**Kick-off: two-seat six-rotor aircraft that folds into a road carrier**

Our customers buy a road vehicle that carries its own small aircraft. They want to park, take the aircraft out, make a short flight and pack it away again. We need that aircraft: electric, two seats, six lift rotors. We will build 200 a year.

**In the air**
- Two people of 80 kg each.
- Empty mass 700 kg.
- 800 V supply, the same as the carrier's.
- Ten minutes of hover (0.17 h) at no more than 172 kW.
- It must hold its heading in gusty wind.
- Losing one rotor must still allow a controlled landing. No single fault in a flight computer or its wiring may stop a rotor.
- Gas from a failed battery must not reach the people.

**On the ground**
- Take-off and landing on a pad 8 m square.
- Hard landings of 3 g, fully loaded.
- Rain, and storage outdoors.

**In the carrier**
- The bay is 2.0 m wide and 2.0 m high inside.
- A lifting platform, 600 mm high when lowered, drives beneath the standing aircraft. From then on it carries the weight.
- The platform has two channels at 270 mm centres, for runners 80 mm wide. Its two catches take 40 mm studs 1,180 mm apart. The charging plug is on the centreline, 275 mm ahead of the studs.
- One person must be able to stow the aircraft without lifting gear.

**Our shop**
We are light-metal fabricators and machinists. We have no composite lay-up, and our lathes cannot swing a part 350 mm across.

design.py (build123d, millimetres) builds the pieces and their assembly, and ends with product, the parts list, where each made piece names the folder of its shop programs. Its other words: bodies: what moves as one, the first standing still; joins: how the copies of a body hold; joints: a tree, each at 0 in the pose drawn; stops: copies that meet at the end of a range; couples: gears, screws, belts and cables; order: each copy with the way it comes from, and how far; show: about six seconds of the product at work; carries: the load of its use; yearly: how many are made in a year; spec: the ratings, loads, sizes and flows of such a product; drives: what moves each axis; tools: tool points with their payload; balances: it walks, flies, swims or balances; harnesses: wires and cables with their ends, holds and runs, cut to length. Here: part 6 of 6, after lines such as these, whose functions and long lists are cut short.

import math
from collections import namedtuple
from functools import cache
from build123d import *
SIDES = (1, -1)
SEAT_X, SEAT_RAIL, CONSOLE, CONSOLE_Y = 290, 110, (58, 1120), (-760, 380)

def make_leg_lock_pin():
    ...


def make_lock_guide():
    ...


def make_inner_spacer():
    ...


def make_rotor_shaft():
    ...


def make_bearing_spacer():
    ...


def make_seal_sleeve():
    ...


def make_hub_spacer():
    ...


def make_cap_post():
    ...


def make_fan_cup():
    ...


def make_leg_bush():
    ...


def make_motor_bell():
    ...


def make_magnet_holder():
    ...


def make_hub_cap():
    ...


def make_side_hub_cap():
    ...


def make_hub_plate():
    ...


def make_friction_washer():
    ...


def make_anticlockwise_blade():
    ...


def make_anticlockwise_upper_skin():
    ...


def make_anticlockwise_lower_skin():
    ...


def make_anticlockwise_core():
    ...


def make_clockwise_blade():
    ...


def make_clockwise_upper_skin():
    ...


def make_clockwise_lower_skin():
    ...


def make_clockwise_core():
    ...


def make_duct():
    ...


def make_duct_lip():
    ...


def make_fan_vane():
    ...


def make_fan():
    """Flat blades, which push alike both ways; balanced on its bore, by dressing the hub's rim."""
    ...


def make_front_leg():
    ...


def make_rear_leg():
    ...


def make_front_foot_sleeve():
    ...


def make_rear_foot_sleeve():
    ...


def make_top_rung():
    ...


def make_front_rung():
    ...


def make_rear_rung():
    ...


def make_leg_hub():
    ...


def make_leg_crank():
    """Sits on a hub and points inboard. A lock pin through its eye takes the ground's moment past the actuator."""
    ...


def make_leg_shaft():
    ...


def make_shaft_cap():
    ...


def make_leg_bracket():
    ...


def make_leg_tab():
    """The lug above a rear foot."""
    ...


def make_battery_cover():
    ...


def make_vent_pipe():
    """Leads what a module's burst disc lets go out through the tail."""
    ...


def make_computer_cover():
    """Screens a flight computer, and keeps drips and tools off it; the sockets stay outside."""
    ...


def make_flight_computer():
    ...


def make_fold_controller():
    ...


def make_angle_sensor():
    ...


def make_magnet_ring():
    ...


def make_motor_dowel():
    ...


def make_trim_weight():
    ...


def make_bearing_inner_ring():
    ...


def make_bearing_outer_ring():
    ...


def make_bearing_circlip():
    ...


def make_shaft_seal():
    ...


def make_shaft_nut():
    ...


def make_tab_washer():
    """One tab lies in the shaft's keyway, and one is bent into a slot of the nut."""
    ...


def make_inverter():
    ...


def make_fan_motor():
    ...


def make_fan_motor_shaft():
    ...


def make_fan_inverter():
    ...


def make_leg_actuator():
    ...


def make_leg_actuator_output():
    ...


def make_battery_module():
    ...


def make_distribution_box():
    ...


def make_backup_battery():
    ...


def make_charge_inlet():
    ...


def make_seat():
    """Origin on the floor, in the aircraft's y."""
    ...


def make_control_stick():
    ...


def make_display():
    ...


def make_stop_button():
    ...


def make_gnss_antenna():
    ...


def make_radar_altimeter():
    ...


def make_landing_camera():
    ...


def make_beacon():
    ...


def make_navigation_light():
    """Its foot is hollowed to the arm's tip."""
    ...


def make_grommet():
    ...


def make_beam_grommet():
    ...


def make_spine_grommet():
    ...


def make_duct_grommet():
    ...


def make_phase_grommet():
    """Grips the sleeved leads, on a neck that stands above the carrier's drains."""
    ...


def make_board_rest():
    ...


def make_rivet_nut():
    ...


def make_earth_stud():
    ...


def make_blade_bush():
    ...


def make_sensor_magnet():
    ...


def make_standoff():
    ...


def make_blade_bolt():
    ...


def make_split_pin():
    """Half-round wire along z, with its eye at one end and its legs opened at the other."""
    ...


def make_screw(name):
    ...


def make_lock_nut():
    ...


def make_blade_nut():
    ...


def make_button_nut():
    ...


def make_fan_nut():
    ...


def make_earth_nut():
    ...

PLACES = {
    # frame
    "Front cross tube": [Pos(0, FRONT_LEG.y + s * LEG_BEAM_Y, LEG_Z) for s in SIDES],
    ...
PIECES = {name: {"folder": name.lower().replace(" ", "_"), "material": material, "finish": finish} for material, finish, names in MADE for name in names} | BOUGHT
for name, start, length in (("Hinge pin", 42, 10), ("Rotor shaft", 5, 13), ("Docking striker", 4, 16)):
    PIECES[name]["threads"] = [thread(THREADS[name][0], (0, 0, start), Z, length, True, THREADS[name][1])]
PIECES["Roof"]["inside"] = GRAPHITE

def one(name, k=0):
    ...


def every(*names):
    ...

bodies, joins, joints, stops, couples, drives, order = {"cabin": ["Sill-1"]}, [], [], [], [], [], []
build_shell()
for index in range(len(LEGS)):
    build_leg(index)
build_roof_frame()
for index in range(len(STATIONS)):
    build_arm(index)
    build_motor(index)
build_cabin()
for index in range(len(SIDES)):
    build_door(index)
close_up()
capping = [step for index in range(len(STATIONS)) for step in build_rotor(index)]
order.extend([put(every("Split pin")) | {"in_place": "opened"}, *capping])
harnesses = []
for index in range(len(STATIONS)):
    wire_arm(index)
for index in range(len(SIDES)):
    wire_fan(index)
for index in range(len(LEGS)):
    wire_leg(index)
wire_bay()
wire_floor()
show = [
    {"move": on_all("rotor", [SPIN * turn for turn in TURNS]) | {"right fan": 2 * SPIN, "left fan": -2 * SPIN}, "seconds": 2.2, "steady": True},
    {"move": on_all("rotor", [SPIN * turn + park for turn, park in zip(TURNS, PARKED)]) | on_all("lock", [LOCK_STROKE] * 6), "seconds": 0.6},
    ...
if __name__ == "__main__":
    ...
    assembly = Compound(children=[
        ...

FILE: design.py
        *[at * make_bearing_spacer() for at in PLACES["Bearing spacer"]],  # Bearing spacer
        *[at * make_bearing_circlip() for at in PLACES["Bearing circlip"]],  # Bearing circlip
        *[at * make_shaft_seal() for at in PLACES["Shaft seal"]],  # Shaft seal
        *[at * make_inverter() for at in PLACES["Inverter"]],  # Inverter
        *[at * make_screw("Motor screw") for at in PLACES["Motor screw"]],  # Motor screw
        *[at * make_screw("Inverter screw") for at in PLACES["Inverter screw"]],  # Inverter screw
        *[at * make_bearing_outer_ring() for at in PLACES["Bearing outer ring"]],  # Bearing outer ring
        *[at * make_bearing_inner_ring() for at in PLACES["Bearing inner ring"]],  # Bearing inner ring
        *[at * make_angle_sensor() for at in PLACES["Angle sensor"]],  # Angle sensor
        *[at * make_screw("Sensor screw") for at in PLACES["Sensor screw"]],  # Sensor screw
        *[at * make_rotor_shaft() for at in PLACES["Rotor shaft"]],  # Rotor shaft
        *[at * make_inner_spacer() for at in PLACES["Inner spacer"]],  # Inner spacer
        *[at * make_seal_sleeve() for at in PLACES["Seal sleeve"]],  # Seal sleeve
        *[at * make_motor_bell() for at in PLACES["Motor bell"]],  # Motor bell
        *[at * make_magnet_ring() for at in PLACES["Magnet ring"]],  # Magnet ring
        *[at * make_magnet_holder() for at in PLACES["Magnet holder"]],  # Magnet holder
        *[at * make_cap_post() for at in PLACES["Cap post"]],  # Cap post
        *[at * make_tab_washer() for at in PLACES["Tab washer"]],  # Tab washer
        *[at * make_shaft_nut() for at in PLACES["Shaft nut"]],  # Shaft nut
        *[at * make_motor_dowel() for at in PLACES["Motor dowel"]],  # Motor dowel
        *[at * make_trim_weight() for at in PLACES["Trim weight"]],  # Trim weight
        *[at * make_screw("Trim screw") for at in PLACES["Trim screw"]],  # Trim screw
        *[at * make_sensor_magnet() for at in PLACES["Sensor magnet"]],  # Sensor magnet
        *[at * make_phase_grommet() for at in PLACES["Phase grommet"]],  # Phase grommet
        *[at * make_hub_plate() for at in PLACES["Hub plate"]],  # Hub plate
        *[at * make_hub_spacer() for at in PLACES["Hub spacer"]],  # Hub spacer
        *[at * make_screw("Hub screw") for at in PLACES["Hub screw"]],  # Hub screw
        *[at * make_anticlockwise_blade() for at in PLACES["Anticlockwise blade"]],  # Anticlockwise blade
        *[at * make_anticlockwise_upper_skin() for at in PLACES["Anticlockwise upper skin"]],  # Anticlockwise upper skin
        *[at * make_anticlockwise_lower_skin() for at in PLACES["Anticlockwise lower skin"]],  # Anticlockwise lower skin
        *[at * make_anticlockwise_core() for at in PLACES["Anticlockwise core"]],  # Anticlockwise core
        *[at * make_clockwise_blade() for at in PLACES["Clockwise blade"]],  # Clockwise blade
        *[at * make_clockwise_upper_skin() for at in PLACES["Clockwise upper skin"]],  # Clockwise upper skin
        *[at * make_clockwise_lower_skin() for at in PLACES["Clockwise lower skin"]],  # Clockwise lower skin
        *[at * make_clockwise_core() for at in PLACES["Clockwise core"]],  # Clockwise core
        *[at * make_blade_bush() for at in PLACES["Blade bush"]],  # Blade bush
        *[at * make_friction_washer() for at in PLACES["Friction washer"]],  # Friction washer
        *[at * make_blade_bolt() for at in PLACES["Blade bolt"]],  # Blade bolt
        *[at * make_blade_nut() for at in PLACES["Blade nut"]],  # Blade nut
        *[at * make_split_pin() for at in PLACES["Split pin"]],  # Split pin
        *[at * make_hub_cap() for at in PLACES["Hub cap"]],  # Hub cap
        *[at * make_side_hub_cap() for at in PLACES["Side hub cap"]],  # Side hub cap
        *[at * make_screw("Cap screw") for at in PLACES["Cap screw"]],  # Cap screw
        *[at * make_duct() for at in PLACES["Duct"]],  # Duct
        *[at * make_fan_cup() for at in PLACES["Fan cup"]],  # Fan cup
        *[at * make_fan_motor() for at in PLACES["Fan motor"]],  # Fan motor
        *[at * make_fan_motor_shaft() for at in PLACES["Fan motor shaft"]],  # Fan motor shaft
        *[at * make_fan() for at in PLACES["Fan"]],  # Fan
        *[at * make_duct_lip() for at in PLACES["Duct lip"]],  # Duct lip
        *[at * make_fan_vane() for at in PLACES["Fan vane"]],  # Fan vane
        *[at * make_duct_grommet() for at in PLACES["Duct grommet"]],  # Duct grommet
        *[at * make_screw("Fan screw") for at in PLACES["Fan screw"]],  # Fan screw
        *[at * make_fan_nut() for at in PLACES["Fan nut"]],  # Fan nut
        *[at * make_fan_inverter() for at in PLACES["Fan inverter"]],  # Fan inverter
        *[at * make_navigation_light() for at in PLACES["Navigation light"]],  # Navigation light
        *[at * make_front_leg() for at in PLACES["Front leg"]],  # Front leg
        *[at * make_rear_leg() for at in PLACES["Rear leg"]],  # Rear leg
        *[at * make_front_foot_sleeve() for at in PLACES["Front foot sleeve"]],  # Front foot sleeve
        *[at * make_rear_foot_sleeve() for at in PLACES["Rear foot sleeve"]],  # Rear foot sleeve
        *[at * make_top_rung() for at in PLACES["Top rung"]],  # Top rung
        *[at * make_front_rung() for at in PLACES["Front rung"]],  # Front rung
        *[at * make_rear_rung() for at in PLACES["Rear rung"]],  # Rear rung
        *[at * make_leg_tab() for at in PLACES["Leg tab"]],  # Leg tab
        *[at * make_leg_hub() for at in PLACES["Leg hub"]],  # Leg hub
        *[at * make_shaft_cap() for at in PLACES["Shaft cap"]],  # Shaft cap
        *[at * make_screw("Shaft screw") for at in PLACES["Shaft screw"]],  # Shaft screw
        *[at * make_leg_shaft() for at in PLACES["Leg shaft"]],  # Leg shaft
        *[at * make_leg_actuator_output() for at in PLACES["Leg actuator output"]],  # Leg actuator output
        *[at * make_leg_actuator() for at in PLACES["Leg actuator"]],  # Leg actuator
        *[at * make_leg_bracket() for at in PLACES["Leg bracket"]],  # Leg bracket
        *[at * make_leg_bush() for at in PLACES["Leg bush"]],  # Leg bush
        *[at * make_leg_crank() for at in PLACES["Leg crank"]],  # Leg crank
        *[at * make_lock_guide() for at in PLACES["Lock guide"]],  # Lock guide
        *[at * make_leg_lock_pin() for at in PLACES["Leg lock pin"]],  # Leg lock pin
        *[at * make_screw("Actuator bolt") for at in PLACES["Actuator bolt"]],  # Actuator bolt
        *[at * make_screw("Leg bolt") for at in PLACES["Leg bolt"]],  # Leg bolt
        *[at * make_lock_nut() for at in PLACES["Lock nut"]],  # Lock nut
        *[at * make_seat() for at in PLACES["Seat"]],  # Seat
        *[at * make_control_stick() for at in PLACES["Control stick"]],  # Control stick
        *[at * make_display() for at in PLACES["Display"]],  # Display
        *[at * make_stop_button() for at in PLACES["Stop button"]],  # Stop button
        *[at * make_button_nut() for at in PLACES["Button nut"]],  # Button nut
        *[at * make_screw("Unit screw") for at in PLACES["Unit screw"]],  # Unit screw
        *[at * make_battery_module() for at in PLACES["Battery module"]],  # Battery module
        *[at * make_battery_cover() for at in PLACES["Battery cover"]],  # Battery cover
        *[at * make_vent_pipe() for at in PLACES["Vent pipe"]],  # Vent pipe
        *[at * make_screw("Floor screw") for at in PLACES["Floor screw"]],  # Floor screw
        *[at * make_rivet_nut() for at in PLACES["Rivet nut"]],  # Rivet nut
        *[at * make_distribution_box() for at in PLACES["Distribution box"]],  # Distribution box
        *[at * make_backup_battery() for at in PLACES["Backup battery"]],  # Backup battery
        *[at * make_screw("Box screw") for at in PLACES["Box screw"]],  # Box screw
        *[at * make_screw("Backup screw") for at in PLACES["Backup screw"]],  # Backup screw
        *[at * make_earth_stud() for at in PLACES["Earth stud"]],  # Earth stud
        *[at * make_earth_nut() for at in PLACES["Earth nut"]],  # Earth nut
        *[at * make_flight_computer() for at in PLACES["Flight computer"]],  # Flight computer
        *[at * make_board_rest() for at in PLACES["Board rest"]],  # Board rest
        *[at * make_computer_cover() for at in PLACES["Computer cover"]],  # Computer cover
        *[at * make_fold_controller() for at in PLACES["Fold controller"]],  # Fold controller
        *[at * make_screw("Board screw") for at in PLACES["Board screw"]],  # Board screw
        *[at * make_standoff() for at in PLACES["Standoff"]],  # Standoff
        *[at * make_grommet() for at in PLACES["Grommet"]],  # Grommet
        *[at * make_beam_grommet() for at in PLACES["Beam grommet"]],  # Beam grommet
        *[at * make_spine_grommet() for at in PLACES["Spine grommet"]],  # Spine grommet
        *[at * make_charge_inlet() for at in PLACES["Charge inlet"]],  # Charge inlet
        *[at * make_radar_altimeter() for at in PLACES["Radar altimeter"]],  # Radar altimeter
        *[at * make_landing_camera() for at in PLACES["Landing camera"]],  # Landing camera
        *[at * make_gnss_antenna() for at in PLACES["GNSS antenna"]],  # GNSS antenna
        *[at * make_beacon() for at in PLACES["Beacon"]],  # Beacon
    ])

product = {
    "name": "Two-seat six-rotor folding aircraft",
    "yearly": 200,
    "pieces": PIECES,
    "bodies": bodies,
    "joins": joins,
    "joints": joints,
    "stops": stops,
    "couples": couples,
    "drives": drives,
    "tools": [{"on": one("Seat", k), "at": [s * SEAT_X, 50, 1250], "payload_kg": 80} for k, s in enumerate(SIDES)],
    "balances": True,
    "harnesses": harnesses,
    "order": order,
    "show": show,
    "carries": [{"on": [seat], "newtons": 800} for seat in every("Seat")],
    "spec": {"grams": 700000, "volts": 800, "watts": 172000, "run_hours": 0.17},
}
